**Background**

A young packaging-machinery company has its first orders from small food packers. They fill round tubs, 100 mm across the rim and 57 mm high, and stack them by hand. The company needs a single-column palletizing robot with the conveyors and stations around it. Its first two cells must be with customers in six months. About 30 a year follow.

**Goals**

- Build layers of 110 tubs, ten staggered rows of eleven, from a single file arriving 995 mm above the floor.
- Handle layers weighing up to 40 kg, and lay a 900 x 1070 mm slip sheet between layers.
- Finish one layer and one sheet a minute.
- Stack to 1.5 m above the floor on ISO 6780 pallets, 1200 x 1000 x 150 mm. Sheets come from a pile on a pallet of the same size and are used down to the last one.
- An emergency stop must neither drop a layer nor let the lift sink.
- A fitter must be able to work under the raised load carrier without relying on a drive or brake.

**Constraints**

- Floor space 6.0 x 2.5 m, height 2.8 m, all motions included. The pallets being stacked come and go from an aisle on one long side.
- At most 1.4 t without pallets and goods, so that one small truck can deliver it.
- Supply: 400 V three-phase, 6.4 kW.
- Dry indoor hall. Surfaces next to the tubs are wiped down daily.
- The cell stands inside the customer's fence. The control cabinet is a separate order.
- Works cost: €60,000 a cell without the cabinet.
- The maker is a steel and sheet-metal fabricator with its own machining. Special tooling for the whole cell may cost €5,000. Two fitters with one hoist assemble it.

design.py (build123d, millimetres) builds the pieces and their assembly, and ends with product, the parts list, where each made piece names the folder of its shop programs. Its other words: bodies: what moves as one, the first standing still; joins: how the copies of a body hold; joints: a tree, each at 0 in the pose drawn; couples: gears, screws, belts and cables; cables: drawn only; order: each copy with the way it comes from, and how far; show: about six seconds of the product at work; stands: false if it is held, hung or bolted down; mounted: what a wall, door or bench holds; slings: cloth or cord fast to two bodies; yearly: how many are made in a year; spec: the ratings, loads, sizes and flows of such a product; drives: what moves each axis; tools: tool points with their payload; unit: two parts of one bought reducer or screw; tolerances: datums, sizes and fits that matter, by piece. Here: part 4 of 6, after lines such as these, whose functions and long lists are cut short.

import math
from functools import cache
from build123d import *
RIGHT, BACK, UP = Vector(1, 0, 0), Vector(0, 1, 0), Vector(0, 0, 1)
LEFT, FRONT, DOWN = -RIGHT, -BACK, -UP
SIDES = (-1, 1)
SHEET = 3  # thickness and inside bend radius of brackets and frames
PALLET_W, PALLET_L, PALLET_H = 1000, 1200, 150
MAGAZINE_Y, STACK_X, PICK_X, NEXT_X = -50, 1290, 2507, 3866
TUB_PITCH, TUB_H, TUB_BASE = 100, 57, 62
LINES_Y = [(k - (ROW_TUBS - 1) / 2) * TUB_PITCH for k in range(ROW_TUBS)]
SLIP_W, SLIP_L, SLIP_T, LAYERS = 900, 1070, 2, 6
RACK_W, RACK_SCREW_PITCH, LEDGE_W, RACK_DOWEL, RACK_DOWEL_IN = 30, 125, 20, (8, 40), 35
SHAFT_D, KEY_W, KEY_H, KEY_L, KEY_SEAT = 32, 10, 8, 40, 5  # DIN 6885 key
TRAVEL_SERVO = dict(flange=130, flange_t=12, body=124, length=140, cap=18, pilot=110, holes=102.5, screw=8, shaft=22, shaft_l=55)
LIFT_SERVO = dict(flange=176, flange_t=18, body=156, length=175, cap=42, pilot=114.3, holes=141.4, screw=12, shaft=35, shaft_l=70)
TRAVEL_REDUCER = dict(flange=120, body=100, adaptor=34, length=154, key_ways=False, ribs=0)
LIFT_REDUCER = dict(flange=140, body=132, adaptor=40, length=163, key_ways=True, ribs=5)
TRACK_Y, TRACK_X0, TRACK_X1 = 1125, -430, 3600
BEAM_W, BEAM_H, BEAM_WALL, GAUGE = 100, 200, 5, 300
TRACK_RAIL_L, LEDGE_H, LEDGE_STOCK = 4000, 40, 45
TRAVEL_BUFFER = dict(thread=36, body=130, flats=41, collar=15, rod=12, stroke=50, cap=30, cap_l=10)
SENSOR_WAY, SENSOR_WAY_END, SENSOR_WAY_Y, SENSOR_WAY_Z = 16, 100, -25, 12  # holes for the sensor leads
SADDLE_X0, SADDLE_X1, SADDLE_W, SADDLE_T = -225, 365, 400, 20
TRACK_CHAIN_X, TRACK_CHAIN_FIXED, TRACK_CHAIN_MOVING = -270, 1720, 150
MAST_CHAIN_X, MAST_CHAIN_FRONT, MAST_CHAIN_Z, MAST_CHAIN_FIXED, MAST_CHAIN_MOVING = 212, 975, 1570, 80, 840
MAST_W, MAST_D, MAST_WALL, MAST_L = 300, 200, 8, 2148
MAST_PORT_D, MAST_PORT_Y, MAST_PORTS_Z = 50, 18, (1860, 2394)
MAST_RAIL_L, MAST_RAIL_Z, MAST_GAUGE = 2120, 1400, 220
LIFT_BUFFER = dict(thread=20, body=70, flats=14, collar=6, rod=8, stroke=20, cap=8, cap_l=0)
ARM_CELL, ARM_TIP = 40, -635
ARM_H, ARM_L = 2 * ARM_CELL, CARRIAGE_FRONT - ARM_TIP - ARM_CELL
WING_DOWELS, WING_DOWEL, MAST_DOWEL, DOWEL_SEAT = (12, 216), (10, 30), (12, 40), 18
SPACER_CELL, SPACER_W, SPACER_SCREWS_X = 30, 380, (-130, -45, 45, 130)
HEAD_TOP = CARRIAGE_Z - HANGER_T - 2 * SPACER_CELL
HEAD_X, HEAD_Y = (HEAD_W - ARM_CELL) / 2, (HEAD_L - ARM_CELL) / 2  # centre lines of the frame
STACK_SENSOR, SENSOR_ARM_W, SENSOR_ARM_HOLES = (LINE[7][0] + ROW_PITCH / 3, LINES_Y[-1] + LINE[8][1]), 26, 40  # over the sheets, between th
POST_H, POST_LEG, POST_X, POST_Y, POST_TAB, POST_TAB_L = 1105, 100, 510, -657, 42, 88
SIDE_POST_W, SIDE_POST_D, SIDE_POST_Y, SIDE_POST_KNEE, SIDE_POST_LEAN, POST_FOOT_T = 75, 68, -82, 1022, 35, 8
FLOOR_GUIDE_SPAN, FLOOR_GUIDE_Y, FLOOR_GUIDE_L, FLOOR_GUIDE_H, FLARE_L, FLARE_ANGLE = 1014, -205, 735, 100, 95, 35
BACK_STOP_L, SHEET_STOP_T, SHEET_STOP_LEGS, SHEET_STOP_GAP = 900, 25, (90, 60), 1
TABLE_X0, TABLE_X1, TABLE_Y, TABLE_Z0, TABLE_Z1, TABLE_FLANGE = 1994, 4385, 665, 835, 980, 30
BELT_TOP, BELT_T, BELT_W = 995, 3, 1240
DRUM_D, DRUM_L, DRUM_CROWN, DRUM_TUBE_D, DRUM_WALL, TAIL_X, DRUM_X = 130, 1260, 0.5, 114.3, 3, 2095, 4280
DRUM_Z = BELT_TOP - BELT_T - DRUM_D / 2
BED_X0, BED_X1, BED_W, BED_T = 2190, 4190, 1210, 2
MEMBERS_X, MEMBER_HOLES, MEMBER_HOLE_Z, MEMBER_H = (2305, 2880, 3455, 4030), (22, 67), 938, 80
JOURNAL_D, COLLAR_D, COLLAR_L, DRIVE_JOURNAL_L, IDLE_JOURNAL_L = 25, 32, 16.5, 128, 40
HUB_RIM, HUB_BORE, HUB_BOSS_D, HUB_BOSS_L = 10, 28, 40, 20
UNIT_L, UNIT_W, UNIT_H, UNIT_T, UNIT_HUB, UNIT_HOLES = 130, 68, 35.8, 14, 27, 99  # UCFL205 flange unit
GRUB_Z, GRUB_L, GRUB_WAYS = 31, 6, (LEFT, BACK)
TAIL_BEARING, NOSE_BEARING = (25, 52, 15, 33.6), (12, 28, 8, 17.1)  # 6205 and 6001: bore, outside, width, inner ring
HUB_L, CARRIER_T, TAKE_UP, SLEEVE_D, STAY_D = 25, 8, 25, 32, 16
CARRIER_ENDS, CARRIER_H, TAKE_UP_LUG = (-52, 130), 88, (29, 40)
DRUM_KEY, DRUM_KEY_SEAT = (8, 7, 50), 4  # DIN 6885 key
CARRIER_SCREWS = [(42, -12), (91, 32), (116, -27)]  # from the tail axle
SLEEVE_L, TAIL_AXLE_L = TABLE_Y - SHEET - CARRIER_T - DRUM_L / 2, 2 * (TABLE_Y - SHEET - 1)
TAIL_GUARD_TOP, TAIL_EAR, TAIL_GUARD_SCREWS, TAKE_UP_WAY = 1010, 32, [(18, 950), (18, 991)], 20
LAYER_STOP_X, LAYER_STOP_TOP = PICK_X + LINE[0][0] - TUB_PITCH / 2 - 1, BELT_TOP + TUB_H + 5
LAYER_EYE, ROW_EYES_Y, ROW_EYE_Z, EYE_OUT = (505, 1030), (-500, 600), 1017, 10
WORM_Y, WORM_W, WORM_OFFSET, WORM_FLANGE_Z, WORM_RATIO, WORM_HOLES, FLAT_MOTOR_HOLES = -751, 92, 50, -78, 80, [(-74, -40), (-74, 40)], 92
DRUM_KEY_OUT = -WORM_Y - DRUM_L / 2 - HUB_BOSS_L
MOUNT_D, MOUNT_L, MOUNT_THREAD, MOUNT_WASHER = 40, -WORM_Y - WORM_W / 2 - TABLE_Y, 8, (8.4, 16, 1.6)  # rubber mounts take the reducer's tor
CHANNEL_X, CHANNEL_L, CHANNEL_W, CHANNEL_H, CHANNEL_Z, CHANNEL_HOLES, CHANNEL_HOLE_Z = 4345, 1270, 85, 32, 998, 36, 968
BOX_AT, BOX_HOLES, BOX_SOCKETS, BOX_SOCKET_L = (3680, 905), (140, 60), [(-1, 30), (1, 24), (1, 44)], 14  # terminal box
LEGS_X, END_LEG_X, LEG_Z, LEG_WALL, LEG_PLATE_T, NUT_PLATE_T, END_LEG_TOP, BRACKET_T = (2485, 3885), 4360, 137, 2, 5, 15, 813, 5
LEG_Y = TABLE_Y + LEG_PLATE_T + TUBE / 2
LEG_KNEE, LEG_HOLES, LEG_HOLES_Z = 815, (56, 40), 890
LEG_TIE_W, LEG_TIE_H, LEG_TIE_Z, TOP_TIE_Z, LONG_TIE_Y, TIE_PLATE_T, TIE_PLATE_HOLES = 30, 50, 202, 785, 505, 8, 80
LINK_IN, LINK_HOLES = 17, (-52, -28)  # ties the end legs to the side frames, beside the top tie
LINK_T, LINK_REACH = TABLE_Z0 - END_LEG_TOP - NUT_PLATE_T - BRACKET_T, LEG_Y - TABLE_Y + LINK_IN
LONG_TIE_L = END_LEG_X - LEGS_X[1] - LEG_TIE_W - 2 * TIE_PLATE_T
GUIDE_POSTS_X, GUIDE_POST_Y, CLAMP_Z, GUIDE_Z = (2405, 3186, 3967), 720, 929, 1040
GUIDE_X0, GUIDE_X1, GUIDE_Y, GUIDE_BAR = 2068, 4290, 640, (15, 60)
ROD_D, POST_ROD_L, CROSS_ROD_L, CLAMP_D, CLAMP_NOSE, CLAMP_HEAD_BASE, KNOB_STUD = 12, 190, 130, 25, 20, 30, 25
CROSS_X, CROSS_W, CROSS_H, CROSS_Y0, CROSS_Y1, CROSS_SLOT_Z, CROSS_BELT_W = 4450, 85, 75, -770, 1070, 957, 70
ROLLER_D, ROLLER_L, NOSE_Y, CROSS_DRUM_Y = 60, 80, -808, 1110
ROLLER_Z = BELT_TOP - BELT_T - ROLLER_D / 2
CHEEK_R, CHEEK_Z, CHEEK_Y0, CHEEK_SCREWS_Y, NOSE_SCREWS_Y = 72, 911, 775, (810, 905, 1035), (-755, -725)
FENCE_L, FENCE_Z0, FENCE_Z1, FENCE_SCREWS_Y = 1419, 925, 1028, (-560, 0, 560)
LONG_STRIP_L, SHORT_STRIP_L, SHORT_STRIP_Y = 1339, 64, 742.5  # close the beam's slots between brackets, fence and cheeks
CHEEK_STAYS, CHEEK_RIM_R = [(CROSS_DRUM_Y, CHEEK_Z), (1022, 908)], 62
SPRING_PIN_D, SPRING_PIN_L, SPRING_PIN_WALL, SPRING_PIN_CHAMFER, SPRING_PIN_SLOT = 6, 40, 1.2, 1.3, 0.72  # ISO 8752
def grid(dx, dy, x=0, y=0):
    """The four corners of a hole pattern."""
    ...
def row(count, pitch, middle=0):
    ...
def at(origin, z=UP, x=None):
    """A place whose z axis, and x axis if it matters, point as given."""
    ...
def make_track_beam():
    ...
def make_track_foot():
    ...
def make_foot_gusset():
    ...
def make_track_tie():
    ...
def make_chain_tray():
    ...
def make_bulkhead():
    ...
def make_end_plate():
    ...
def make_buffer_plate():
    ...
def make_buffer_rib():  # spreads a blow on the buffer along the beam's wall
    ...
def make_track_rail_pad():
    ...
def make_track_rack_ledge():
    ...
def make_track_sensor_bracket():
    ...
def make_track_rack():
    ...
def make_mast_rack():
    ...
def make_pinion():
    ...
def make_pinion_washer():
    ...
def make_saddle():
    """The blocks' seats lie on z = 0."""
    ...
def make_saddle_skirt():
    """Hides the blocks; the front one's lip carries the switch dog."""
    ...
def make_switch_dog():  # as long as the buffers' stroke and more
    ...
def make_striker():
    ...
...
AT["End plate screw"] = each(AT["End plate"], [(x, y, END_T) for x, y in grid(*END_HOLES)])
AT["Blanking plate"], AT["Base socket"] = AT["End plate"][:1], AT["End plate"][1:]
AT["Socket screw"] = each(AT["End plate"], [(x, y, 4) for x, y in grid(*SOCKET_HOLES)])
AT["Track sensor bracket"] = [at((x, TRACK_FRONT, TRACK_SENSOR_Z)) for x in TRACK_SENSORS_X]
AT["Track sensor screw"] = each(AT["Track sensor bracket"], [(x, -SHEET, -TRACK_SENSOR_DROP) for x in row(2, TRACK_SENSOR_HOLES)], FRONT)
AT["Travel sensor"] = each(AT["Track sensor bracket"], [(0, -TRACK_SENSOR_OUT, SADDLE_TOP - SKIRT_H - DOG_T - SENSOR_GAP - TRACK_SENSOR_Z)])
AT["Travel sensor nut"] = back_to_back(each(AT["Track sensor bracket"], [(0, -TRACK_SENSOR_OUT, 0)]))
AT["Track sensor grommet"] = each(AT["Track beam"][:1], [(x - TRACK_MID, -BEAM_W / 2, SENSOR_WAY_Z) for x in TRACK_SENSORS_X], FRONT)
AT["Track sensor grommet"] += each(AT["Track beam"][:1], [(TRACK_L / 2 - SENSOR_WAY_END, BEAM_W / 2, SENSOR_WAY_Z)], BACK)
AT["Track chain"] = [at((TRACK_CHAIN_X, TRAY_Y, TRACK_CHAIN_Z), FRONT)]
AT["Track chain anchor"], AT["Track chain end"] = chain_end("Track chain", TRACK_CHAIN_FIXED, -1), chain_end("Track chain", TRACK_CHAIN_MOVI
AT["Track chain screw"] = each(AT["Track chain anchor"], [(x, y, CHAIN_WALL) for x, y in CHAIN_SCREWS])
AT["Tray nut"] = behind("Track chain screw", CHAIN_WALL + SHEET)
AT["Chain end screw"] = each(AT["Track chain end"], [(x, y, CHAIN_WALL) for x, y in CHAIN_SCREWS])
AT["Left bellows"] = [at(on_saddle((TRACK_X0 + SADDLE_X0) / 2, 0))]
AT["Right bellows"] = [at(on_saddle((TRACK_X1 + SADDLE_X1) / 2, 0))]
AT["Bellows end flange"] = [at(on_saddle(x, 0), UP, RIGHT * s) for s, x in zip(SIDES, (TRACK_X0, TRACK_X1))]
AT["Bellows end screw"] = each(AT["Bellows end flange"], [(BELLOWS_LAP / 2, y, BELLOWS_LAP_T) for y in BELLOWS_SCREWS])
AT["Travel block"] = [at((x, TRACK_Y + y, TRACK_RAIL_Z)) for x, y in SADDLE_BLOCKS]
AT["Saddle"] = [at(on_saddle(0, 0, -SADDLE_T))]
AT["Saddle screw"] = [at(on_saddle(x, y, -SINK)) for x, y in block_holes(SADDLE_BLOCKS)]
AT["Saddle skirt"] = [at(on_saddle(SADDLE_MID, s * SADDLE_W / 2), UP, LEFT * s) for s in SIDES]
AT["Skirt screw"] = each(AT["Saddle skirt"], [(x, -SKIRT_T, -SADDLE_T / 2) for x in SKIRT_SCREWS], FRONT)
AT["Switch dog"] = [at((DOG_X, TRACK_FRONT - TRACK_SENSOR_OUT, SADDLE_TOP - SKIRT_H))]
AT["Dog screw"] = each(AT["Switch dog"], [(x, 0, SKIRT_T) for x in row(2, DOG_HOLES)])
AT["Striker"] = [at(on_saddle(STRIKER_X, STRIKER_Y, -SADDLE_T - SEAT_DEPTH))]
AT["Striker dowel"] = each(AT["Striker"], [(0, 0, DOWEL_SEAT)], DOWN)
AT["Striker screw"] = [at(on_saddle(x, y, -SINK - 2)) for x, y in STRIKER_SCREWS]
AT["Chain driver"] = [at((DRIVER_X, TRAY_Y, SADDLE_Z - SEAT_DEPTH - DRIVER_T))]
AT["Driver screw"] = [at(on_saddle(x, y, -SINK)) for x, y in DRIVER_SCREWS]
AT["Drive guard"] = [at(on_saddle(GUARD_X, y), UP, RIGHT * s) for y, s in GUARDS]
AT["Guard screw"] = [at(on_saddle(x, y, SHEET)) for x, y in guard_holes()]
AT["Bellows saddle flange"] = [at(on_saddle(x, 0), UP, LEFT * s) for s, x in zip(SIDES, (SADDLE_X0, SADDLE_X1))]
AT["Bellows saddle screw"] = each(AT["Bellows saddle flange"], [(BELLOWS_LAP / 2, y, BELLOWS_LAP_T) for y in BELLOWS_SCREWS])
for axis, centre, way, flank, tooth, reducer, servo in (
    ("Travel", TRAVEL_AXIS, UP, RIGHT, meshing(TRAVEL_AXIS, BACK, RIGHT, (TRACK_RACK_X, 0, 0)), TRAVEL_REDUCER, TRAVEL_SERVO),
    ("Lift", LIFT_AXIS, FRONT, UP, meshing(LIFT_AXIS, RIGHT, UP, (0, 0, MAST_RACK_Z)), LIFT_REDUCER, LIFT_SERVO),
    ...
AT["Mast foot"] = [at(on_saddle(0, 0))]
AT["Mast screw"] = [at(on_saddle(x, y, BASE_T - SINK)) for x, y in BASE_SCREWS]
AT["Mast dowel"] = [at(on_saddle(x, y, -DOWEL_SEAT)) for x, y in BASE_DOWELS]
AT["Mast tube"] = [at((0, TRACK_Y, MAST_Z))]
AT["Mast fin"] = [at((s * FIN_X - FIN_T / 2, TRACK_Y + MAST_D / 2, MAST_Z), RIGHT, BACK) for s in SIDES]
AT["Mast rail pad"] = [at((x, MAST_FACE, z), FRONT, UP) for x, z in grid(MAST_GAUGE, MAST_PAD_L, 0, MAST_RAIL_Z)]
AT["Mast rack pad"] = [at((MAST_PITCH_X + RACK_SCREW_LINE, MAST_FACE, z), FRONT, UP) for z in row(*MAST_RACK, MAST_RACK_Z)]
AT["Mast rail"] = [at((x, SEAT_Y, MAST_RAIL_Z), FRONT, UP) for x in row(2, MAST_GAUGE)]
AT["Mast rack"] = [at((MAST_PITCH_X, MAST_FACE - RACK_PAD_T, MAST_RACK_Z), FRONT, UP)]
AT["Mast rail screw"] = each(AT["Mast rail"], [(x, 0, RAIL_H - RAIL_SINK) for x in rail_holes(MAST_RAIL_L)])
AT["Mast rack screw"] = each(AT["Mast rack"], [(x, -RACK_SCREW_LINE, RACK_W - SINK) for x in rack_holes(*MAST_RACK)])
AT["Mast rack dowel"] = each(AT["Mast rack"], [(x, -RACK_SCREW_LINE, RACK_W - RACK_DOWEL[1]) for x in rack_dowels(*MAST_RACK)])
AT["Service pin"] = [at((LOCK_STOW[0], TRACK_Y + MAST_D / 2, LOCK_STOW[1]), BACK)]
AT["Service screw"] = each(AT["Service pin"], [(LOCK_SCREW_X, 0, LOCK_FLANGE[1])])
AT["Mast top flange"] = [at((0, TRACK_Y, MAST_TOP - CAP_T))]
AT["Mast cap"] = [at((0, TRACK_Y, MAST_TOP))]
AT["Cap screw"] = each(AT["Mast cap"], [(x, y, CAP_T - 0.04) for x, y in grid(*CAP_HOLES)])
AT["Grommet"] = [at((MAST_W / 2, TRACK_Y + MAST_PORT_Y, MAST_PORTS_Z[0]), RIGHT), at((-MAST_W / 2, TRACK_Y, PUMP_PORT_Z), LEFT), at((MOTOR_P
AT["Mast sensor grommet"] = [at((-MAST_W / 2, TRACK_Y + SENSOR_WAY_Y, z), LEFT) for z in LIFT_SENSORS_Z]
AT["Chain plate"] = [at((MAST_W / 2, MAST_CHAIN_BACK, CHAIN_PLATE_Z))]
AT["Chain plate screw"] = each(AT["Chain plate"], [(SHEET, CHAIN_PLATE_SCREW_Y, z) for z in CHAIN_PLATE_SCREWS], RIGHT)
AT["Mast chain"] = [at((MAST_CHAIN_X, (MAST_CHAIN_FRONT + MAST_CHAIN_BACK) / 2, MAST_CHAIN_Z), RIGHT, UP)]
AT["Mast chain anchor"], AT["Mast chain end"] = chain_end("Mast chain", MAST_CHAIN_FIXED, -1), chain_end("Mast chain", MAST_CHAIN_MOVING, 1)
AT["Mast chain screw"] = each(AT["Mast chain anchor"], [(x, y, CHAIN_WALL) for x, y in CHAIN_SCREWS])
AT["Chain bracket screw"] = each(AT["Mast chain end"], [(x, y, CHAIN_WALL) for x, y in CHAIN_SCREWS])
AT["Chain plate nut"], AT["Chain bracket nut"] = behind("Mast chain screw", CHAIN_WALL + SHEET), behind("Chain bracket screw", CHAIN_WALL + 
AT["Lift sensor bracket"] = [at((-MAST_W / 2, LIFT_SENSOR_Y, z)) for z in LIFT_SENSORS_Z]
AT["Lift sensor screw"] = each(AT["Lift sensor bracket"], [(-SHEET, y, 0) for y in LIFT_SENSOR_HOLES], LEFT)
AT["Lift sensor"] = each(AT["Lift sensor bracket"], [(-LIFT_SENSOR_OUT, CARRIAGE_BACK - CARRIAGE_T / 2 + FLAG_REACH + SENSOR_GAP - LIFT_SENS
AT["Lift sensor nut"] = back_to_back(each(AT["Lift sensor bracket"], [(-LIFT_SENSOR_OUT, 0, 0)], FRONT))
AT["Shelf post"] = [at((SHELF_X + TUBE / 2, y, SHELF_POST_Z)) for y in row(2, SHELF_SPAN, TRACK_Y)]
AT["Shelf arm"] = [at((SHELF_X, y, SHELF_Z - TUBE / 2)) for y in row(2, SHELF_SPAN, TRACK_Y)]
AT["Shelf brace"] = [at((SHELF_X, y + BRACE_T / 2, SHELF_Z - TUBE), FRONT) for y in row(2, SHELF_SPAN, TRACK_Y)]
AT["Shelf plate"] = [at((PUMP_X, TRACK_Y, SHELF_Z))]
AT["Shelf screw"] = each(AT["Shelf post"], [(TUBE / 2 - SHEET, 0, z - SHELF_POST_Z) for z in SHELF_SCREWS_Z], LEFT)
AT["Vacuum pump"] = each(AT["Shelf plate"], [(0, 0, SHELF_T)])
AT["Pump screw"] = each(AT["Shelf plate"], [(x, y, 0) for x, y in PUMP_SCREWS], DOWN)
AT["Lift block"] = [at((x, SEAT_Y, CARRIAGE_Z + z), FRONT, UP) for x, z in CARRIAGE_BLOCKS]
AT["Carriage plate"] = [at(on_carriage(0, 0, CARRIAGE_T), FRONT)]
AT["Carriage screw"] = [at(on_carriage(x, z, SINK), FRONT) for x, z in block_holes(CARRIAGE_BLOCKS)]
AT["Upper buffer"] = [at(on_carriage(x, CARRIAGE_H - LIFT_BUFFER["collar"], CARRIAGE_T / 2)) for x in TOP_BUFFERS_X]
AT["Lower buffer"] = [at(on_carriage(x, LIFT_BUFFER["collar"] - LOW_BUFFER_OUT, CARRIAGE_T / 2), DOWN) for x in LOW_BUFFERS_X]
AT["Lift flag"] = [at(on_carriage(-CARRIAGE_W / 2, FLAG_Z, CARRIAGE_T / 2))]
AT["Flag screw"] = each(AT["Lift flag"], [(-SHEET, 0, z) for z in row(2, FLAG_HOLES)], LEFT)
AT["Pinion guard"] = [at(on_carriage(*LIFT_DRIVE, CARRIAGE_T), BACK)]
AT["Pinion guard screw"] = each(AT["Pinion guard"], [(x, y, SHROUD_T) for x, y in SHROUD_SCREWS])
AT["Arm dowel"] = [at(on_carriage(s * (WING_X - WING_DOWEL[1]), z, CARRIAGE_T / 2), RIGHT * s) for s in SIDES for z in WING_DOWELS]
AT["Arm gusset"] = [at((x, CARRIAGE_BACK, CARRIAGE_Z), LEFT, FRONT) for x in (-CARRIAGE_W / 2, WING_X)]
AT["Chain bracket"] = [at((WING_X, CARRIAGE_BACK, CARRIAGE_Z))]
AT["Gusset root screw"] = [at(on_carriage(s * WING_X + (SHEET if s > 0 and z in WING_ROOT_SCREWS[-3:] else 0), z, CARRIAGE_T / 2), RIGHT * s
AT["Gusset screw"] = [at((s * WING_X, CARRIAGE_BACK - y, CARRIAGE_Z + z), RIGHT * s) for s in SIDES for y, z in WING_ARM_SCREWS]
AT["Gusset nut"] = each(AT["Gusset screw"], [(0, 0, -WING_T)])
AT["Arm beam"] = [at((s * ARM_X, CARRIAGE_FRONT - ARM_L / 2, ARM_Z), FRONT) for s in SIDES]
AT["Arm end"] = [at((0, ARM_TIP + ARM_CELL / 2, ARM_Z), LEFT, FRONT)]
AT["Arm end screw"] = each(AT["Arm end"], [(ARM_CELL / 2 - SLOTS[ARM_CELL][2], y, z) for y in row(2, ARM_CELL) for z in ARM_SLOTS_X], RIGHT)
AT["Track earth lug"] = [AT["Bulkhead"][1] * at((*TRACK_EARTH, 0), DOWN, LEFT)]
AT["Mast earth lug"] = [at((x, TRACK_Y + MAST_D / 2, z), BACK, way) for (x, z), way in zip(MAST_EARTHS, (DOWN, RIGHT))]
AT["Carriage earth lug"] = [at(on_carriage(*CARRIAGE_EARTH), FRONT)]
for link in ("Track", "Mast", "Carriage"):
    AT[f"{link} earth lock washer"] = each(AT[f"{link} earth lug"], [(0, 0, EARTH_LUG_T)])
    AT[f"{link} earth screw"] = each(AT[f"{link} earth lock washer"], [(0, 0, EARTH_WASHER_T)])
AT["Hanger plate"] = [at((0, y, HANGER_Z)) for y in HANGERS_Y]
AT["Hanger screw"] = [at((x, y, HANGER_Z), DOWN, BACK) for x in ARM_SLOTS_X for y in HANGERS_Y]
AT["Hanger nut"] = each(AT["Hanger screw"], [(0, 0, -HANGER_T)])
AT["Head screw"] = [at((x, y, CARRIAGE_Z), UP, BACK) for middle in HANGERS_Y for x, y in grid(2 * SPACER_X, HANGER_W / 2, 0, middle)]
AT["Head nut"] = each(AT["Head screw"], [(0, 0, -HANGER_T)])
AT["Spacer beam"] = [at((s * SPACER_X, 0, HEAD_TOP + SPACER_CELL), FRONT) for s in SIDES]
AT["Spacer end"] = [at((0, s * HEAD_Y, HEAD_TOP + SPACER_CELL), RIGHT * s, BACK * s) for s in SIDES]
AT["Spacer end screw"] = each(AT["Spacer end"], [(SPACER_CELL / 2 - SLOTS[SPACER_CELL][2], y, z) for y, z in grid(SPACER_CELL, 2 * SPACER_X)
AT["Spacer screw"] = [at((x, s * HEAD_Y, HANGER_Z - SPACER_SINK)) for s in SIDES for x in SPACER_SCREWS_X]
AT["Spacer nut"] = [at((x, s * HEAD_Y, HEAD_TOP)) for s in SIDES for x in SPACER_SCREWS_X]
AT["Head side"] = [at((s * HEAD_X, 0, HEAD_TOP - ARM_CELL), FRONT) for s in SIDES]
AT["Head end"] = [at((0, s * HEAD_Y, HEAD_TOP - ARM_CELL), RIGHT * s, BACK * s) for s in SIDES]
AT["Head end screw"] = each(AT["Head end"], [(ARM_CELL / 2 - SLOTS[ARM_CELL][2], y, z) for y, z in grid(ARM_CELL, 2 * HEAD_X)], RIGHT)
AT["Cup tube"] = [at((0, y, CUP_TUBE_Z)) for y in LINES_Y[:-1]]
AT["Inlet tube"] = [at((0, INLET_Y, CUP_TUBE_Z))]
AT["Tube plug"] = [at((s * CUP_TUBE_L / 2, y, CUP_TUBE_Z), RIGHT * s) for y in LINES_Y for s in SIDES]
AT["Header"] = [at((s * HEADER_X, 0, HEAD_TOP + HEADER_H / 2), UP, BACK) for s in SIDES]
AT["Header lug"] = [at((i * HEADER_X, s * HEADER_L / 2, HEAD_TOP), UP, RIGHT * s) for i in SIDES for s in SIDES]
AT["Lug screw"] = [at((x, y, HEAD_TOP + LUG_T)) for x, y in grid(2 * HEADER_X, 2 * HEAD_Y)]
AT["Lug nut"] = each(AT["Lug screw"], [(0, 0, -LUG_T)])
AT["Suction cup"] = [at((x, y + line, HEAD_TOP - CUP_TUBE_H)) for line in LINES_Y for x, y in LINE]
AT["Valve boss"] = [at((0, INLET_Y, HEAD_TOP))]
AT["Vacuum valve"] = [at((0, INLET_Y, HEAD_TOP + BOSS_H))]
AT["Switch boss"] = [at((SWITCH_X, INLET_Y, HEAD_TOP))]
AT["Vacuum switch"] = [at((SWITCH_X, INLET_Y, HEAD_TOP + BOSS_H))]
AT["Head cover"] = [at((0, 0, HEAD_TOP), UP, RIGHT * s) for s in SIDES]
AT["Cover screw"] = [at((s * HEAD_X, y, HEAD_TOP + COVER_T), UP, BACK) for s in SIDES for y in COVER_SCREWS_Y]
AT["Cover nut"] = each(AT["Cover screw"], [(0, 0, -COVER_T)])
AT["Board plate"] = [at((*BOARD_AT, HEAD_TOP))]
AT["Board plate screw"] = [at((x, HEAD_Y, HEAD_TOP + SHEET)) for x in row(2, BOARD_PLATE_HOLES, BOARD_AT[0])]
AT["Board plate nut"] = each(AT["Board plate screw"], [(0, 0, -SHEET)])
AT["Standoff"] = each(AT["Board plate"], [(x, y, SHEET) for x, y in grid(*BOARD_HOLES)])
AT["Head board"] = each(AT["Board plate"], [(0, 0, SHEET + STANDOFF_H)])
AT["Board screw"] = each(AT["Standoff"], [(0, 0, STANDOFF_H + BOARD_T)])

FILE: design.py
AT["Sensor arm"] = [at((STACK_SENSOR[0], HEAD_Y, HEAD_TOP - ARM_H - SHEET))]
AT["Sensor arm screw"] = each(AT["Sensor arm"], [(x, 0, 0) for x in row(2, SENSOR_ARM_HOLES)], DOWN)
AT["Sensor arm nut"] = each(AT["Sensor arm screw"], [(0, 0, -SHEET)])
AT["Stack sensor"], AT["Stack sensor nut"] = photo_eyes(each(AT["Sensor arm"], [(0, STACK_SENSOR[1] - HEAD_Y, 0)], DOWN))

# Stations
LAYER_PITCH = TUB_H + SLIP_T
AT["Pallet"] = [at((0, MAGAZINE_Y, 0)), at((STACK_X, 0, 0))]
AT["Slip sheet"] = [at((STACK_X, 0, PALLET_H + k * LAYER_PITCH)) for k in range(LAYERS)]
AT["Tub layer"] = each(AT["Slip sheet"], [(0, 0, SLIP_T)]) + [at((x, 0, BELT_TOP)) for x in (PICK_X, NEXT_X)]
AT["Tub"] = [at((CROSS_X, y, BELT_TOP)) for y in LINES_Y]
AT["Corner post"] = [at((-POST_X, POST_Y, 0), UP, FRONT), at((POST_X, POST_Y, 0))]
AT["Sheet stop"] = [at((POST_X, POST_Y, PALLET_H + SHEET_STOP_GAP))]
TAB_MIDDLE = POST_LEG - POST_TAB_L / 2
AT["Post tab"] = [post * tab for post in AT["Corner post"] for tab in (at((-TAB_MIDDLE, -POST_TAB / 2, 0)), at((POST_TAB / 2, TAB_MIDDLE, 0), UP, BACK))]
AT["Side post foot"] = [at((s * POST_X, SIDE_POST_Y, 0), UP, RIGHT * s) for s in SIDES]
AT["Side post"] = each(AT["Side post foot"], [(0, 0, POST_FOOT_T)])
AT["Left floor guide"], AT["Right floor guide"] = ([at((x, FLOOR_GUIDE_Y, 0))] for x in row(2, FLOOR_GUIDE_SPAN, STACK_X))
AT["Back stop"] = [at((STACK_X, PALLET_L / 2, 0))]

# Belt table
INSIDE_Y, TAIL_AXIS, DRUM_AXIS = TABLE_Y - SHEET, Vector(TAIL_X, 0, DRUM_Z), Vector(DRUM_X, 0, DRUM_Z)
WORM_AXIS = Vector(DRUM_X - WORM_OFFSET, WORM_Y, DRUM_Z + WORM_FLANGE_Z)


def on_frames(points, y=TABLE_Y, way=1):
    """Places on both side frames; way is 1 outward and -1 inward."""
    return [at((x, s * y, z), BACK * s * way) for s in SIDES for x, z in points]


AT["Front side frame"], AT["Rear side frame"] = ([at((TABLE_X0, s * TABLE_Y, TABLE_Z0))] for s in SIDES)
AT["Cross member"] = [at((x, 0, MEMBER_HOLE_Z)) for x in MEMBERS_X]
AT["Member screw"] = on_frames([(x + k, MEMBER_HOLE_Z) for x in MEMBERS_X for k in MEMBER_HOLES])
AT["Slider bed"] = [at(((BED_X0 + BED_X1) / 2, 0, BELT_TOP - BELT_T - BED_T))]
AT["Drive drum tube"], AT["Tail drum tube"] = [at(DRUM_AXIS, FRONT)], [at(TAIL_AXIS, FRONT)]
AT["Drive lagging"], AT["Tail lagging"] = AT["Drive drum tube"], AT["Tail drum tube"]
AT["Drive hub"] = on_frames([(DRUM_X, DRUM_Z)], DRUM_L / 2)
AT["Hub pin"] = [hub * at((SPRING_PIN_L / 2, 0, HUB_BOSS_L / 2), RIGHT, UP) for hub in AT["Drive hub"]]
AT["Drive journal"], AT["Idle journal"] = ([place] for place in each(AT["Drive hub"], [(0, 0, HUB_BOSS_L)]))
AT["Drum key"] = [AT["Drive journal"][0] * at((JOURNAL_D / 2 - DRUM_KEY_SEAT, 0, DRUM_KEY_OUT), RIGHT, UP)]
AT["Flange unit"] = AT["Flange unit insert"] = AT["Flange unit ring"] = on_frames([(DRUM_X, DRUM_Z)])
AT["Grub screw"] = [unit * at(UP * GRUB_Z + way * (JOURNAL_D / 2 + GRUB_L), way) for unit in AT["Flange unit"] for way in GRUB_WAYS]
AT["Flange unit bolt"] = each(AT["Flange unit"], [(x, 0, UNIT_T) for x in row(2, UNIT_HOLES)])
AT["Flange unit nut"] = each(AT["Flange unit"], [(x, 0, -SHEET) for x in row(2, UNIT_HOLES)], DOWN)
AT["Tail hub"] = AT["Axle sleeve"] = on_frames([(TAIL_X, DRUM_Z)], DRUM_L / 2)
AT["Tail bearing outer"] = AT["Tail bearing inner"] = each(AT["Tail hub"], [(0, 0, 0)], DOWN)
AT["Tail axle"] = [at(TAIL_AXIS, FRONT)]
AT["Axle carrier"] = [at((TAIL_X, y, DRUM_Z), FRONT) for y in (CARRIER_T - INSIDE_Y, INSIDE_Y)]
AT["Carrier screw"] = on_frames([(TAIL_X + x, DRUM_Z + z) for x, z in CARRIER_SCREWS])
AT["Tail guard"] = [at((TABLE_X0, 0, DRUM_Z))]
AT["Tail guard screw"] = on_frames([(TABLE_X0 + x, z) for x, z in TAIL_GUARD_SCREWS])
AT["Take-up lug"] = [at((TAIL_X + CARRIER_ENDS[0] - CARRIER_T / 2, s * (DRUM_L + SLEEVE_L) / 2, DRUM_Z), LEFT, BACK * s) for s in SIDES]
AT["Take-up screw"] = each(AT["Take-up lug"], [(0, 0, CARRIER_T / 2)])
AT["Take-up nut"] = behind("Take-up screw", CARRIER_T)
AT["Belt"] = [at((TAIL_AXIS + DRUM_AXIS) / 2, FRONT)]
AT["Worm reducer"] = [at((DRUM_X, WORM_Y, DRUM_Z))]
AT["Worm wheel"] = [at((DRUM_X, WORM_Y, DRUM_Z), FRONT)]
AT["Worm"] = AT["Belt stator"] = AT["Belt rotor"] = [at(WORM_AXIS)]
AT["Belt motor screw"] = each(AT["Belt stator"], [(x, y, -10) for x, y in grid(FLAT_MOTOR_HOLES, FLAT_MOTOR_HOLES)], DOWN)
AT["Torque mount"] = [at((DRUM_X + x, -TABLE_Y, DRUM_Z + z), FRONT) for x, z in WORM_HOLES]
AT["Torque mount screw"] = each(AT["Torque mount"], [(0, 0, -SHEET)], DOWN)
AT["Worm reducer washer"] = each(AT["Torque mount"], [(0, 0, MOUNT_L + WORM_W)])
AT["Worm reducer screw"] = each(AT["Worm reducer washer"], [(0, 0, MOUNT_WASHER[2])])
AT["End channel"] = [at((CHANNEL_X, 0, CHANNEL_Z))]
AT["Channel screw"] = on_frames([(x, CHANNEL_HOLE_Z) for x in row(2, CHANNEL_HOLES, CHANNEL_X)], TABLE_Y + SHEET)
AT["Terminal box"] = [at((BOX_AT[0], TABLE_Y, BOX_AT[1]), BACK)]
AT["Box screw"] = each(AT["Terminal box"], [(x, y, 4) for x, y in grid(*BOX_HOLES)])
AT["Member nut"], AT["Tail guard nut"], AT["Channel nut"] = (behind(f"{name} screw", 2 * SHEET) for name in ("Member", "Tail guard", "Channel"))
AT["Box nut"] = behind("Box screw", 4 + SHEET)
AT["Layer sensor"], AT["Layer sensor nut"] = photo_eyes([at((LAYER_STOP_X, *LAYER_EYE), RIGHT)])
AT["Row sensor"], AT["Row sensor nut"] = photo_eyes([at((CHANNEL_X + CHANNEL_W / 2, y, ROW_EYE_Z), RIGHT) for y in ROW_EYES_Y])

# Legs
ALL_LEGS = [(x, s * LEG_Y) for x in (*LEGS_X, END_LEG_X) for s in SIDES]
LEG_SCREWS = [p for x in LEGS_X for p in grid(*LEG_HOLES, x, LEG_HOLES_Z)]
AT["Leg"] = [at((x, s * LEG_Y, LEG_Z), UP, LEFT * s) for x in LEGS_X for s in SIDES]
AT["Leg cap"] = each(AT["Leg"], [(0, 0, LEG_KNEE - LEG_Z)], Vector(0, -1, 1))
AT["Leg plate"] = [at((x, s * TABLE_Y, LEG_HOLES_Z), BACK * s, LEFT * s) for x in LEGS_X for s in SIDES]
AT["Leg screw"] = on_frames(LEG_SCREWS, TABLE_Y + LEG_PLATE_T)
AT["Leg nut"] = on_frames(LEG_SCREWS, INSIDE_Y, -1)
AT["End leg"] = [at((END_LEG_X, s * LEG_Y, LEG_Z)) for s in SIDES]
AT["Nut plate"] = [at((x, y, LEG_Z - NUT_PLATE_T)) for x, y in ALL_LEGS] + [at((END_LEG_X, s * LEG_Y, END_LEG_TOP)) for s in SIDES]
AT["Levelling foot"] = [at((x, y, 0)) for x, y in ALL_LEGS]
AT["Foot nut"] = [at((x, y, LEG_Z - NUT_PLATE_T), DOWN) for x, y in ALL_LEGS]
AT["Leg tie"] = [at((LEGS_X[0], 0, LEG_TIE_Z), UP, BACK), at((END_LEG_X, 0, TOP_TIE_Z), UP, FRONT)]
AT["Drilled leg tie"] = [at((LEGS_X[1], 0, LEG_TIE_Z), UP, BACK), at((END_LEG_X, 0, LEG_TIE_Z), UP, FRONT)]
AT["Long tie"] = [at(((LEGS_X[1] + END_LEG_X) / 2, s * LONG_TIE_Y, LEG_TIE_Z)) for s in SIDES]
AT["Tie plate"] = [tie * at((s * LONG_TIE_L / 2, 0, 0), RIGHT * s) for tie in AT["Long tie"] for s in SIDES]
AT["Tie screw"] = each(AT["Tie plate"], [(x, 0, TIE_PLATE_T + LEG_WALL) for x in row(2, TIE_PLATE_HOLES)])

# Side guide
AT["Post clamp"] = [at((x, s * TABLE_Y, CLAMP_Z), BACK * s, UP) for s in SIDES for x in GUIDE_POSTS_X]
AT["Clamp screw"] = each(AT["Post clamp"], [(0, 0, -SHEET)], DOWN)
AT["Post rod"] = AT["Head clamp"] = [at((x, s * GUIDE_POST_Y, GUIDE_Z - CLAMP_HEAD_BASE), UP, BACK) for s in SIDES for x in GUIDE_POSTS_X]
AT["Cross rod"] = on_frames([(x, GUIDE_Z) for x in GUIDE_POSTS_X], GUIDE_Y, -1)
AT["Star knob"] = each(AT["Post clamp"], [(0, 0, GUIDE_POST_Y - TABLE_Y + ROD_D / 2 + KNOB_STUD)]) + each(AT["Head clamp"], [(0, 0, CLAMP_HEAD_BASE + ROD_D / 2 + KNOB_STUD)])
AT["Guide rail"] = [at((GUIDE_X0, GUIDE_BAR[0] / 2 - GUIDE_Y, GUIDE_Z), RIGHT, BACK)]

# Cross conveyor
NOSE_AXIS, CROSS_AXIS = Vector(CROSS_X, NOSE_Y, ROLLER_Z), Vector(CROSS_X, CROSS_DRUM_Y, ROLLER_Z)
CHEEKS_X = (CROSS_X - CROSS_W / 2 - SHEET, CROSS_X + CROSS_W / 2)


def on_cheeks(points, sides=SIDES, t=SHEET):
    return [at((CROSS_X + s * (CROSS_W / 2 + t), y, z), RIGHT * s) for s in sides for y, z in points]


AT["Cross beam"] = [at((CROSS_X, CROSS_Y1, BELT_TOP - BELT_T), FRONT)]
AT["Drive cheek"] = [at((x, CROSS_DRUM_Y, CHEEK_Z), RIGHT) for x in CHEEKS_X]
AT["Nose cheek"] = [at((x, NOSE_Y, ROLLER_Z), RIGHT) for x in CHEEKS_X]
AT["Cheek screw"] = on_cheeks([(y, CROSS_SLOT_Z) for y in CHEEK_SCREWS_Y + NOSE_SCREWS_Y])
AT["Fence screw"] = on_cheeks([(y, CROSS_SLOT_Z) for y in FENCE_SCREWS_Y], [1])
AT["Bracket screw"] = on_cheeks([(s * LEG_Y, CROSS_SLOT_Z) for s in SIDES], [-1], BRACKET_T)
AT["Beam nut"] = each(AT["Cheek screw"] + AT["Fence screw"], [(0, 0, -SHEET)]) + each(AT["Bracket screw"], [(0, 0, -BRACKET_T)])
AT["Cheek stay"] = [at((CROSS_X - CROSS_W / 2, y, z), RIGHT) for y, z in CHEEK_STAYS]
AT["Stay screw"] = on_cheeks(CHEEK_STAYS)
AT["Drum motor nut"] = on_cheeks([(CROSS_DRUM_Y, ROLLER_Z)])
AT["Drum motor axle"] = AT["Drum motor shell"] = [at(CROSS_AXIS, RIGHT)]
AT["Nose roller"] = AT["Nose axle"] = [at(NOSE_AXIS, RIGHT)]
AT["Nose bearing outer"] = AT["Nose bearing inner"] = [at(NOSE_AXIS + RIGHT * s * ROLLER_L / 2, LEFT * s) for s in SIDES]
AT["Nose screw"] = on_cheeks([(NOSE_Y, ROLLER_Z)])
AT["Cross belt"] = [at((NOSE_AXIS + CROSS_AXIS) / 2, RIGHT)]
AT["Fence plate"] = [at((CHEEKS_X[1], 0, CROSS_SLOT_Z), RIGHT)]
AT["Long beam strip"] = on_cheeks([(0, CROSS_SLOT_Z)], [-1], 0)
AT["Short beam strip"] = on_cheeks([(SHORT_STRIP_Y, CROSS_SLOT_Z)], t=0)
AT["Beam bracket"] = [at((END_LEG_X, s * LEG_Y, END_LEG_TOP + NUT_PLATE_T)) for s in SIDES]
AT["Frame link"] = [at((END_LEG_X, -LEG_Y, TABLE_Z0 - LINK_T)), at((END_LEG_X, LEG_Y, TABLE_Z0), DOWN)]
AT["Link screw"] = [at((END_LEG_X + x, s * (TABLE_Y - LINK_IN), TABLE_Z0 - LINK_T), DOWN) for s in SIDES for x in LINK_HOLES]
AT["Link nut"] = behind("Link screw", LINK_T + SHEET)
AT["Bracket bolt"] = each(AT["Beam bracket"], [(0, 0, BRACKET_T + LINK_T)])

# Standard, thread and length of each screw. All but the jack, take-up, service and earth screws are set with medium-strength thread locker, and so are the buffers.
SCREWS = {
    "Track rail screw": ("ISO4762", 8, 25), "Track rack screw": ("ISO4762", 8, 35), "Jack screw": ("ISO4017", 16, 30), "End plate screw": ("ISO7380", 10, 25),
    "Socket screw": ("ISO4762", 4, 12), "Track sensor screw": ("ISO7380", 5, 10), "Track chain screw": ("ISO7380", 6, 12), "Bellows end screw": ("ISO7380", 5, 10),
    "Saddle screw": ("ISO4762", 8, 20), "Skirt screw": ("ISO7380", 5, 10), "Striker screw": ("ISO4762", 10, 30), "Driver screw": ("ISO4762", 6, 25),
    "Guard screw": ("ISO7380", 6, 12), "Bellows saddle screw": ("ISO7380", 5, 10), "Dog screw": ("ISO7380", 5, 10),
    "Travel reducer screw": ("ISO4762", 8, 30), "Travel pinion screw": ("ISO10642", 8, 25), "Travel motor screw": ("ISO4762", 8, 30), "Travel hub screw": ("ISO4762", 6, 20),
    "Lift reducer screw": ("ISO4762", 8, 30), "Lift pinion screw": ("ISO10642", 8, 25), "Lift motor screw": ("ISO4762", 12, 40), "Lift hub screw": ("ISO4762", 6, 20),
    "Mast screw": ("ISO4762", 16, 35), "Mast rail screw": ("ISO4762", 8, 25), "Mast rack screw": ("ISO4762", 8, 35), "Cap screw": ("ISO10642", 8, 25),
    "Chain plate screw": ("ISO7380", 6, 12), "Mast chain screw": ("ISO7380", 6, 12), "Chain bracket screw": ("ISO7380", 6, 12), "Lift sensor screw": ("ISO7380", 6, 12),
    "Shelf screw": ("ISO4762", 8, 12), "Pump screw": ("ISO4762", 10, 25), "Service screw": ("ISO4762", 6, 16),
    "Carriage screw": ("ISO4762", 8, 25), "Flag screw": ("ISO7380", 6, 12), "Gusset root screw": ("ISO7380", 8, 25), "Gusset screw": ("ISO7380", 8, 20),
    "Arm end screw": ("ISO4762", 8, 45), "Hanger screw": ("ISO4762", 8, 20), "Head screw": ("ISO7380", 8, 18), "Spacer end screw": ("ISO4762", 8, 40),
    "Spacer screw": ("ISO4762", 8, 60), "Head end screw": ("ISO4762", 8, 45), "Lug screw": ("ISO4762", 8, 16), "Cover screw": ("ISO7380", 8, 12),
    "Board plate screw": ("ISO7380", 8, 14), "Board screw": ("ISO4762", 3, 6), "Sensor arm screw": ("ISO7380", 8, 14),
    "Member screw": ("ISO7380", 6, 12), "Flange unit bolt": ("ISO4017", 14, 35), "Grub screw": ("ISO4026", 6, GRUB_L), "Carrier screw": ("ISO7380", 6, 12),
    "Tail guard screw": ("ISO7380", 6, 12), "Take-up screw": ("ISO4017", 8, 100), "Belt motor screw": ("ISO4762", 8, 18), "Torque mount screw": ("ISO4762", 8, 10),
    "Worm reducer screw": ("ISO4762", 8, 100), "Channel screw": ("ISO7380", 6, 12), "Box screw": ("ISO4762", 5, 10),
    "Leg screw": ("ISO7380", 8, 20), "Tie screw": ("ISO4762", 8, 12), "Clamp screw": ("ISO4762", 8, 12),
    "Cheek screw": ("ISO7380", 8, 10), "Fence screw": ("ISO7380", 8, 10), "Bracket screw": ("ISO7380", 8, 12), "Stay screw": ("ISO7380", 8, 12),
    "Nose screw": ("ISO7380", 6, 12), "Bracket bolt": ("ISO4017", 16, 25), "Link screw": ("ISO7380", 6, 10), "Chain end screw": ("ISO7380", 6, 12), "Pinion guard screw": ("ISO7380", 5, 10),
    "Track earth screw": ("ISO4762", 5, 10), "Mast earth screw": ("ISO4762", 5, 10), "Carriage earth screw": ("ISO4762", 5, 10),
}


def copies(name, piece):
    return [place * piece for place in AT[name]]


def screws(name):
    return copies(name, make_screw(*SCREWS[name]))


if __name__ == "__main__":
    assembly = Compound(children=[
        *copies("Track foot", make_track_foot()),  # Track foot
        *copies("Track beam", make_track_beam()),  # Track beam
        *copies("Foot gusset", make_foot_gusset()),  # Foot gusset
        *copies("Track tie", make_track_tie()),  # Track tie
        *copies("Chain tray", make_chain_tray()),  # Chain tray
        *copies("Bulkhead", make_bulkhead()),  # Bulkhead
        *copies("End plate", make_end_plate()),  # End plate
        *copies("Buffer plate", make_buffer_plate()),  # Buffer plate
        *copies("Buffer rib", make_buffer_rib()),  # Buffer rib
        *copies("Travel buffer", make_buffer(TRAVEL_BUFFER)),  # Travel buffer
        *copies("Track rail pad", make_track_rail_pad()),  # Track rail pad
        *copies("Track rack ledge", make_track_rack_ledge()),  # Track rack ledge
        *copies("Track rail", make_rail(TRACK_RAIL_L)),  # Track rail
        *copies("Track rack", make_track_rack()),  # Track rack
        *screws("Track rail screw"),  # Track rail screw
        *screws("Track rack screw"),  # Track rack screw
        *copies("Track rack dowel", make_dowel(*RACK_DOWEL)),  # Track rack dowel
        *screws("Jack screw"),  # Jack screw
        *screws("End plate screw"),  # End plate screw
        *copies("Blanking plate", make_blanking_plate()),  # Blanking plate
        *copies("Base socket", make_base_socket()),  # Base socket
        *screws("Socket screw"),  # Socket screw
        *copies("Track sensor bracket", make_track_sensor_bracket()),  # Track sensor bracket
        *screws("Track sensor screw"),  # Track sensor screw
        *copies("Travel sensor", make_sensor()),  # Travel sensor
        *copies("Travel sensor nut", make_nut(12, 6)),  # Travel sensor nut
        *copies("Track sensor grommet", make_grommet(SENSOR_WAY, BEAM_WALL)),  # Track sensor grommet
        *copies("Track chain", make_energy_chain(TRACK_CHAIN_FIXED, TRACK_CHAIN_MOVING)),  # Track chain
        *copies("Track chain anchor", make_chain_end()),  # Track chain anchor
        *copies("Track chain end", make_chain_end()),  # Track chain end
        *screws("Track chain screw"),  # Track chain screw
        *copies("Tray nut", make_clinch_nut(6)),  # Tray nut
        *screws("Chain end screw"),  # Chain end screw
        *copies("Left bellows", make_bellows(SADDLE_X0 - TRACK_X0)),  # Left bellows
        *copies("Right bellows", make_bellows(TRACK_X1 - SADDLE_X1)),  # Right bellows
        *copies("Bellows end flange", make_bellows_flange()),  # Bellows end flange
        *screws("Bellows end screw"),  # Bellows end screw
        *copies("Travel block", make_guide_block()),  # Travel block
        *copies("Saddle", make_saddle()),  # Saddle
        *screws("Saddle screw"),  # Saddle screw
        *copies("Saddle skirt", make_saddle_skirt()),  # Saddle skirt
        *screws("Skirt screw"),  # Skirt screw
        *copies("Switch dog", make_switch_dog()),  # Switch dog
        *screws("Dog screw"),  # Dog screw
        *copies("Striker", make_striker()),  # Striker
        *copies("Striker dowel", make_dowel(*MAST_DOWEL)),  # Striker dowel
        *screws("Striker screw"),  # Striker screw
        *copies("Chain driver", make_chain_driver()),  # Chain driver
        *screws("Driver screw"),  # Driver screw
        *copies("Drive guard", make_drive_guard()),  # Drive guard
        *screws("Guard screw"),  # Guard screw
        *copies("Bellows saddle flange", make_bellows_flange()),  # Bellows saddle flange
        *screws("Bellows saddle screw"),  # Bellows saddle screw
        *copies("Travel reducer", make_reducer_housing(TRAVEL_REDUCER, TRAVEL_SERVO)),  # Travel reducer
        *copies("Travel reducer input", make_reducer_input(TRAVEL_REDUCER, TRAVEL_SERVO)),  # Travel reducer input
        *screws("Travel hub screw"),  # Travel hub screw
        *copies("Travel reducer output", make_reducer_output()),  # Travel reducer output
        *screws("Travel reducer screw"),  # Travel reducer screw
        *copies("Travel key", make_key(KEY_W, KEY_H, KEY_L)),  # Travel key
        *copies("Travel pinion", make_pinion()),  # Travel pinion
        *copies("Travel pinion washer", make_pinion_washer()),  # Travel pinion washer
        *screws("Travel pinion screw"),  # Travel pinion screw
        *copies("Travel stator", make_servo_stator(TRAVEL_SERVO)),  # Travel stator
        *copies("Travel rotor", make_servo_rotor(TRAVEL_SERVO)),  # Travel rotor
        *screws("Travel motor screw"),  # Travel motor screw
        *copies("Travel plug", make_motor_plug()),  # Travel plug
        *copies("Lift reducer", make_reducer_housing(LIFT_REDUCER, LIFT_SERVO)),  # Lift reducer
        *copies("Lift reducer input", make_reducer_input(LIFT_REDUCER, LIFT_SERVO)),  # Lift reducer input
        *screws("Lift hub screw"),  # Lift hub screw
        *copies("Lift reducer output", make_reducer_output()),  # Lift reducer output
        *screws("Lift reducer screw"),  # Lift reducer screw
        *copies("Lift key", make_key(KEY_W, KEY_H, KEY_L)),  # Lift key
        *copies("Lift pinion", make_pinion()),  # Lift pinion
        *copies("Lift pinion washer", make_pinion_washer()),  # Lift pinion washer
        *screws("Lift pinion screw"),  # Lift pinion screw
        *copies("Lift stator", make_servo_stator(LIFT_SERVO)),  # Lift stator
        *copies("Lift rotor", make_servo_rotor(LIFT_SERVO)),  # Lift rotor
        *screws("Lift motor screw"),  # Lift motor screw
        *copies("Lift plug", make_motor_plug()),  # Lift plug
        *copies("Mast foot", make_mast_foot()),  # Mast foot
        *screws("Mast screw"),  # Mast screw
        *copies("Mast dowel", make_dowel(*MAST_DOWEL)),  # Mast dowel
        *copies("Mast tube", make_mast_tube()),  # Mast tube

        *copies("Mast fin", make_mast_fin()),  # Mast fin
        *copies("Mast rail pad", make_mast_rail_pad()),  # Mast rail pad
        *copies("Mast rack pad", make_mast_rack_pad()),  # Mast rack pad
        *copies("Mast rail", make_rail(MAST_RAIL_L)),  # Mast rail
        *copies("Mast rack", make_mast_rack()),  # Mast rack
        *screws("Mast rail screw"),  # Mast rail screw
        *screws("Mast rack screw"),  # Mast rack screw
        *copies("Mast rack dowel", make_dowel(*RACK_DOWEL)),  # Mast rack dowel
        *copies("Service pin", make_service_pin()),  # Service pin
        *screws("Service screw"),  # Service screw
        *copies("Mast top flange", make_mast_top_flange()),  # Mast top flange
        *copies("Mast cap", make_mast_cap()),  # Mast cap
        *screws("Cap screw"),  # Cap screw
        *copies("Grommet", make_grommet(MAST_PORT_D, MAST_WALL)),  # Grommet
        *copies("Mast sensor grommet", make_grommet(SENSOR_WAY, MAST_WALL)),  # Mast sensor grommet
        *copies("Chain plate", make_chain_plate()),  # Chain plate
        *screws("Chain plate screw"),  # Chain plate screw
        *copies("Mast chain", make_energy_chain(MAST_CHAIN_FIXED, MAST_CHAIN_MOVING)),  # Mast chain
        *copies("Mast chain anchor", make_chain_end()),  # Mast chain anchor
        *copies("Mast chain end", make_chain_end()),  # Mast chain end
        *screws("Mast chain screw"),  # Mast chain screw
        *screws("Chain bracket screw"),  # Chain bracket screw
        *copies("Chain plate nut", make_clinch_nut(6)),  # Chain plate nut
        *copies("Chain bracket nut", make_clinch_nut(6)),  # Chain bracket nut
        *copies("Lift sensor bracket", make_lift_sensor_bracket()),  # Lift sensor bracket
        *screws("Lift sensor screw"),  # Lift sensor screw
        *copies("Lift sensor", make_sensor()),  # Lift sensor
        *copies("Lift sensor nut", make_nut(12, 6)),  # Lift sensor nut
        *copies("Shelf post", make_shelf_post()),  # Shelf post
        *copies("Shelf arm", make_shelf_arm()),  # Shelf arm
        *copies("Shelf brace", make_shelf_brace()),  # Shelf brace
        *copies("Shelf plate", make_shelf_plate()),  # Shelf plate
        *screws("Shelf screw"),  # Shelf screw
        *copies("Vacuum pump", make_vacuum_pump()),  # Vacuum pump
        *screws("Pump screw"),  # Pump screw
        *copies("Lift block", make_guide_block()),  # Lift block
        *copies("Carriage plate", make_carriage_plate()),  # Carriage plate
        *screws("Carriage screw"),  # Carriage screw
        *copies("Upper buffer", make_buffer(LIFT_BUFFER)),  # Upper buffer
        *copies("Lower buffer", make_buffer(LIFT_BUFFER)),  # Lower buffer
        *copies("Lift flag", make_lift_flag()),  # Lift flag
        *screws("Flag screw"),  # Flag screw
        *copies("Pinion guard", make_pinion_guard()),  # Pinion guard
        *screws("Pinion guard screw"),  # Pinion guard screw
        *copies("Arm dowel", make_dowel(*WING_DOWEL)),  # Arm dowel
        *copies("Arm gusset", make_arm_gusset()),  # Arm gusset
        *copies("Chain bracket", make_chain_bracket()),  # Chain bracket
        *screws("Gusset root screw"),  # Gusset root screw
        *screws("Gusset screw"),  # Gusset screw
        *copies("Gusset nut", make_slot_nut(ARM_CELL, 8)),  # Gusset nut
        *copies("Arm beam", make_arm_beam()),  # Arm beam
        *copies("Arm end", make_arm_end()),  # Arm end
        *screws("Arm end screw"),  # Arm end screw
        *copies("Track earth lug", make_earth_lug()),  # Track earth lug
        *copies("Mast earth lug", make_earth_lug()),  # Mast earth lug
        *copies("Carriage earth lug", make_earth_lug()),  # Carriage earth lug
        *copies("Track earth lock washer", make_earth_washer()),  # Track earth lock washer
        *screws("Track earth screw"),  # Track earth screw
        *copies("Mast earth lock washer", make_earth_washer()),  # Mast earth lock washer
        *screws("Mast earth screw"),  # Mast earth screw
        *copies("Carriage earth lock washer", make_earth_washer()),  # Carriage earth lock washer
        *screws("Carriage earth screw"),  # Carriage earth screw
        *copies("Hanger plate", make_hanger_plate()),  # Hanger plate
        *screws("Hanger screw"),  # Hanger screw
        *copies("Hanger nut", make_slot_nut(ARM_CELL, 8)),  # Hanger nut
        *screws("Head screw"),  # Head screw
        *copies("Head nut", make_slot_nut(SPACER_CELL, 8)),  # Head nut
        *copies("Spacer beam", make_spacer_beam()),  # Spacer beam
        *copies("Spacer end", make_spacer_end()),  # Spacer end
        *screws("Spacer end screw"),  # Spacer end screw
        *screws("Spacer screw"),  # Spacer screw
        *copies("Spacer nut", make_slot_nut(ARM_CELL, 8)),  # Spacer nut
        *copies("Head side", make_head_side()),  # Head side
        *copies("Head end", make_head_end()),  # Head end
        *screws("Head end screw"),  # Head end screw
        *copies("Cup tube", make_cup_tube()),  # Cup tube
        *copies("Inlet tube", make_inlet_tube()),  # Inlet tube
        *copies("Tube plug", make_tube_plug()),  # Tube plug
        *copies("Header", make_header()),  # Header
        *copies("Header lug", make_header_lug()),  # Header lug
        *screws("Lug screw"),  # Lug screw
        *copies("Lug nut", make_slot_nut(ARM_CELL, 8)),  # Lug nut
        *copies("Suction cup", make_suction_cup()),  # Suction cup
        *copies("Valve boss", make_valve_boss()),  # Valve boss
        *copies("Vacuum valve", make_vacuum_valve()),  # Vacuum valve
        *copies("Switch boss", make_switch_boss()),  # Switch boss
        *copies("Vacuum switch", make_vacuum_switch()),  # Vacuum switch
        *copies("Head cover", make_head_cover()),  # Head cover
        *screws("Cover screw"),  # Cover screw
        *copies("Cover nut", make_slot_nut(ARM_CELL, 8)),  # Cover nut
        *copies("Board plate", make_board_plate()),  # Board plate
        *screws("Board plate screw"),  # Board plate screw
        *copies("Board plate nut", make_slot_nut(ARM_CELL, 8)),  # Board plate nut
        *copies("Standoff", make_standoff()),  # Standoff
        *copies("Head board", make_head_board()),  # Head board
        *screws("Board screw"),  # Board screw
        *copies("Sensor arm", make_sensor_arm()),  # Sensor arm
        *screws("Sensor arm screw"),  # Sensor arm screw
        *copies("Sensor arm nut", make_slot_nut(ARM_CELL, 8)),  # Sensor arm nut
        *copies("Stack sensor", make_sensor()),  # Stack sensor
        *copies("Stack sensor nut", make_nut(12, 6)),  # Stack sensor nut
        *copies("Pallet", make_pallet()),  # Pallet
        *copies("Slip sheet", make_slip_sheet()),  # Slip sheet
        *copies("Tub layer", make_tub_layer()),  # Tub layer
        *copies("Tub", make_tub()),  # Tub
        *copies("Corner post", make_corner_post()),  # Corner post
        *copies("Sheet stop", make_sheet_stop()),  # Sheet stop
        *copies("Post tab", make_post_tab()),  # Post tab
        *copies("Side post foot", make_side_post_foot()),  # Side post foot
        *copies("Side post", make_side_post()),  # Side post
        *copies("Left floor guide", make_left_floor_guide()),  # Left floor guide
        *copies("Right floor guide", make_right_floor_guide()),  # Right floor guide
        *copies("Back stop", make_back_stop()),  # Back stop
        *copies("Front side frame", make_front_side_frame()),  # Front side frame
        *copies("Rear side frame", make_rear_side_frame()),  # Rear side frame
        *copies("Cross member", make_cross_member()),  # Cross member
        *screws("Member screw"),  # Member screw
        *copies("Slider bed", make_slider_bed()),  # Slider bed
        *copies("Drive drum tube", make_drum_tube()),  # Drive drum tube
        *copies("Tail drum tube", make_drum_tube()),  # Tail drum tube
        *copies("Drive lagging", make_lagging()),  # Drive lagging
        *copies("Tail lagging", make_lagging()),  # Tail lagging
        *copies("Drive journal", make_drive_journal()),  # Drive journal
        *copies("Idle journal", make_idle_journal()),  # Idle journal
        *copies("Drive hub", make_drive_hub()),  # Drive hub
        *copies("Hub pin", make_spring_pin_pin()),  # Hub pin
        *copies("Drum key", make_key(*DRUM_KEY)),  # Drum key
        *copies("Flange unit", make_flange_unit_housing()),  # Flange unit
        *copies("Flange unit insert", make_flange_unit_insert()),  # Flange unit insert
        *copies("Flange unit ring", make_flange_unit_ring()),  # Flange unit ring
        *screws("Grub screw"),  # Grub screw
        *screws("Flange unit bolt"),  # Flange unit bolt
        *copies("Flange unit nut", make_nut(14, 12.8)),  # Flange unit nut
        *copies("Tail hub", make_tail_hub()),  # Tail hub
        *copies("Axle sleeve", make_axle_sleeve()),  # Axle sleeve
        *copies("Tail bearing outer", make_bearing_ring(TAIL_BEARING, outer=True)),  # Tail bearing outer
        *copies("Tail bearing inner", make_bearing_ring(TAIL_BEARING, outer=False)),  # Tail bearing inner
        *copies("Tail axle", make_tail_axle()),  # Tail axle
        *copies("Axle carrier", make_axle_carrier()),  # Axle carrier
        *copies("Take-up lug", make_take_up_lug()),  # Take-up lug
        *screws("Carrier screw"),  # Carrier screw
        *copies("Tail guard", make_tail_guard()),  # Tail guard
        *screws("Tail guard screw"),  # Tail guard screw
        *screws("Take-up screw"),  # Take-up screw
        *copies("Take-up nut", make_nut(8, 6.8)),  # Take-up nut
        *copies("Belt", make_table_belt()),  # Belt
        *copies("Worm reducer", make_worm_housing()),  # Worm reducer
        *copies("Worm wheel", make_worm_wheel()),  # Worm wheel
        *copies("Worm", make_worm()),  # Worm
        *copies("Belt stator", make_flat_motor_stator()),  # Belt stator
        *copies("Belt rotor", make_flat_motor_rotor()),  # Belt rotor
        *screws("Belt motor screw"),  # Belt motor screw
        *copies("Torque mount", make_torque_mount()),  # Torque mount
        *screws("Torque mount screw"),  # Torque mount screw
        *copies("Worm reducer washer", make_washer(*MOUNT_WASHER)),  # Worm reducer washer
        *screws("Worm reducer screw"),  # Worm reducer screw
        *copies("End channel", make_end_channel()),  # End channel
        *screws("Channel screw"),  # Channel screw
        *copies("Terminal box", make_terminal_box()),  # Terminal box
        *screws("Box screw"),  # Box screw
        *copies("Member nut", make_clinch_nut(6)),  # Member nut
        *copies("Tail guard nut", make_clinch_nut(6)),  # Tail guard nut
        *copies("Channel nut", make_clinch_nut(6)),  # Channel nut
        *copies("Box nut", make_clinch_nut(5)),  # Box nut
        *copies("Layer sensor", make_sensor()),  # Layer sensor
        *copies("Layer sensor nut", make_nut(12, 6)),  # Layer sensor nut
        *copies("Row sensor", make_sensor()),  # Row sensor
        *copies("Row sensor nut", make_nut(12, 6)),  # Row sensor nut
        *copies("Leg", make_leg()),  # Leg
        *copies("Leg cap", make_leg_cap()),  # Leg cap
        *copies("Leg plate", make_leg_plate()),  # Leg plate
        *screws("Leg screw"),  # Leg screw
        *copies("Leg nut", make_nut(8, 6.8)),  # Leg nut
        *copies("End leg", make_end_leg()),  # End leg
        *copies("Nut plate", make_nut_plate()),  # Nut plate
        *copies("Levelling foot", make_levelling_foot()),  # Levelling foot
        *copies("Foot nut", make_nut(16, 8)),  # Foot nut
        *copies("Leg tie", make_leg_tie()),  # Leg tie
        *copies("Drilled leg tie", make_drilled_leg_tie()),  # Drilled leg tie
        *copies("Long tie", make_long_tie()),  # Long tie
        *copies("Tie plate", make_tie_plate()),  # Tie plate
        *screws("Tie screw"),  # Tie screw
        *copies("Post clamp", make_post_clamp()),  # Post clamp
        *screws("Clamp screw"),  # Clamp screw
        *copies("Post rod", make_post_rod()),  # Post rod
        *copies("Head clamp", make_head_clamp()),  # Head clamp
        *copies("Cross rod", make_cross_rod()),  # Cross rod
        *copies("Star knob", make_star_knob()),  # Star knob
        *copies("Guide rail", make_guide_rail()),  # Guide rail
        *copies("Cross beam", make_cross_beam()),  # Cross beam
        *copies("Drive cheek", make_drive_cheek()),  # Drive cheek
        *copies("Nose cheek", make_nose_cheek()),  # Nose cheek
        *screws("Cheek screw"),  # Cheek screw
        *screws("Fence screw"),  # Fence screw
        *screws("Bracket screw"),  # Bracket screw
        *copies("Beam nut", make_slot_nut(SPACER_CELL, 8)),  # Beam nut
        *copies("Cheek stay", make_cheek_stay()),  # Cheek stay
        *screws("Stay screw"),  # Stay screw
        *copies("Drum motor nut", make_nut(12, 6)),  # Drum motor nut
        *copies("Drum motor axle", make_drum_motor_axle()),  # Drum motor axle
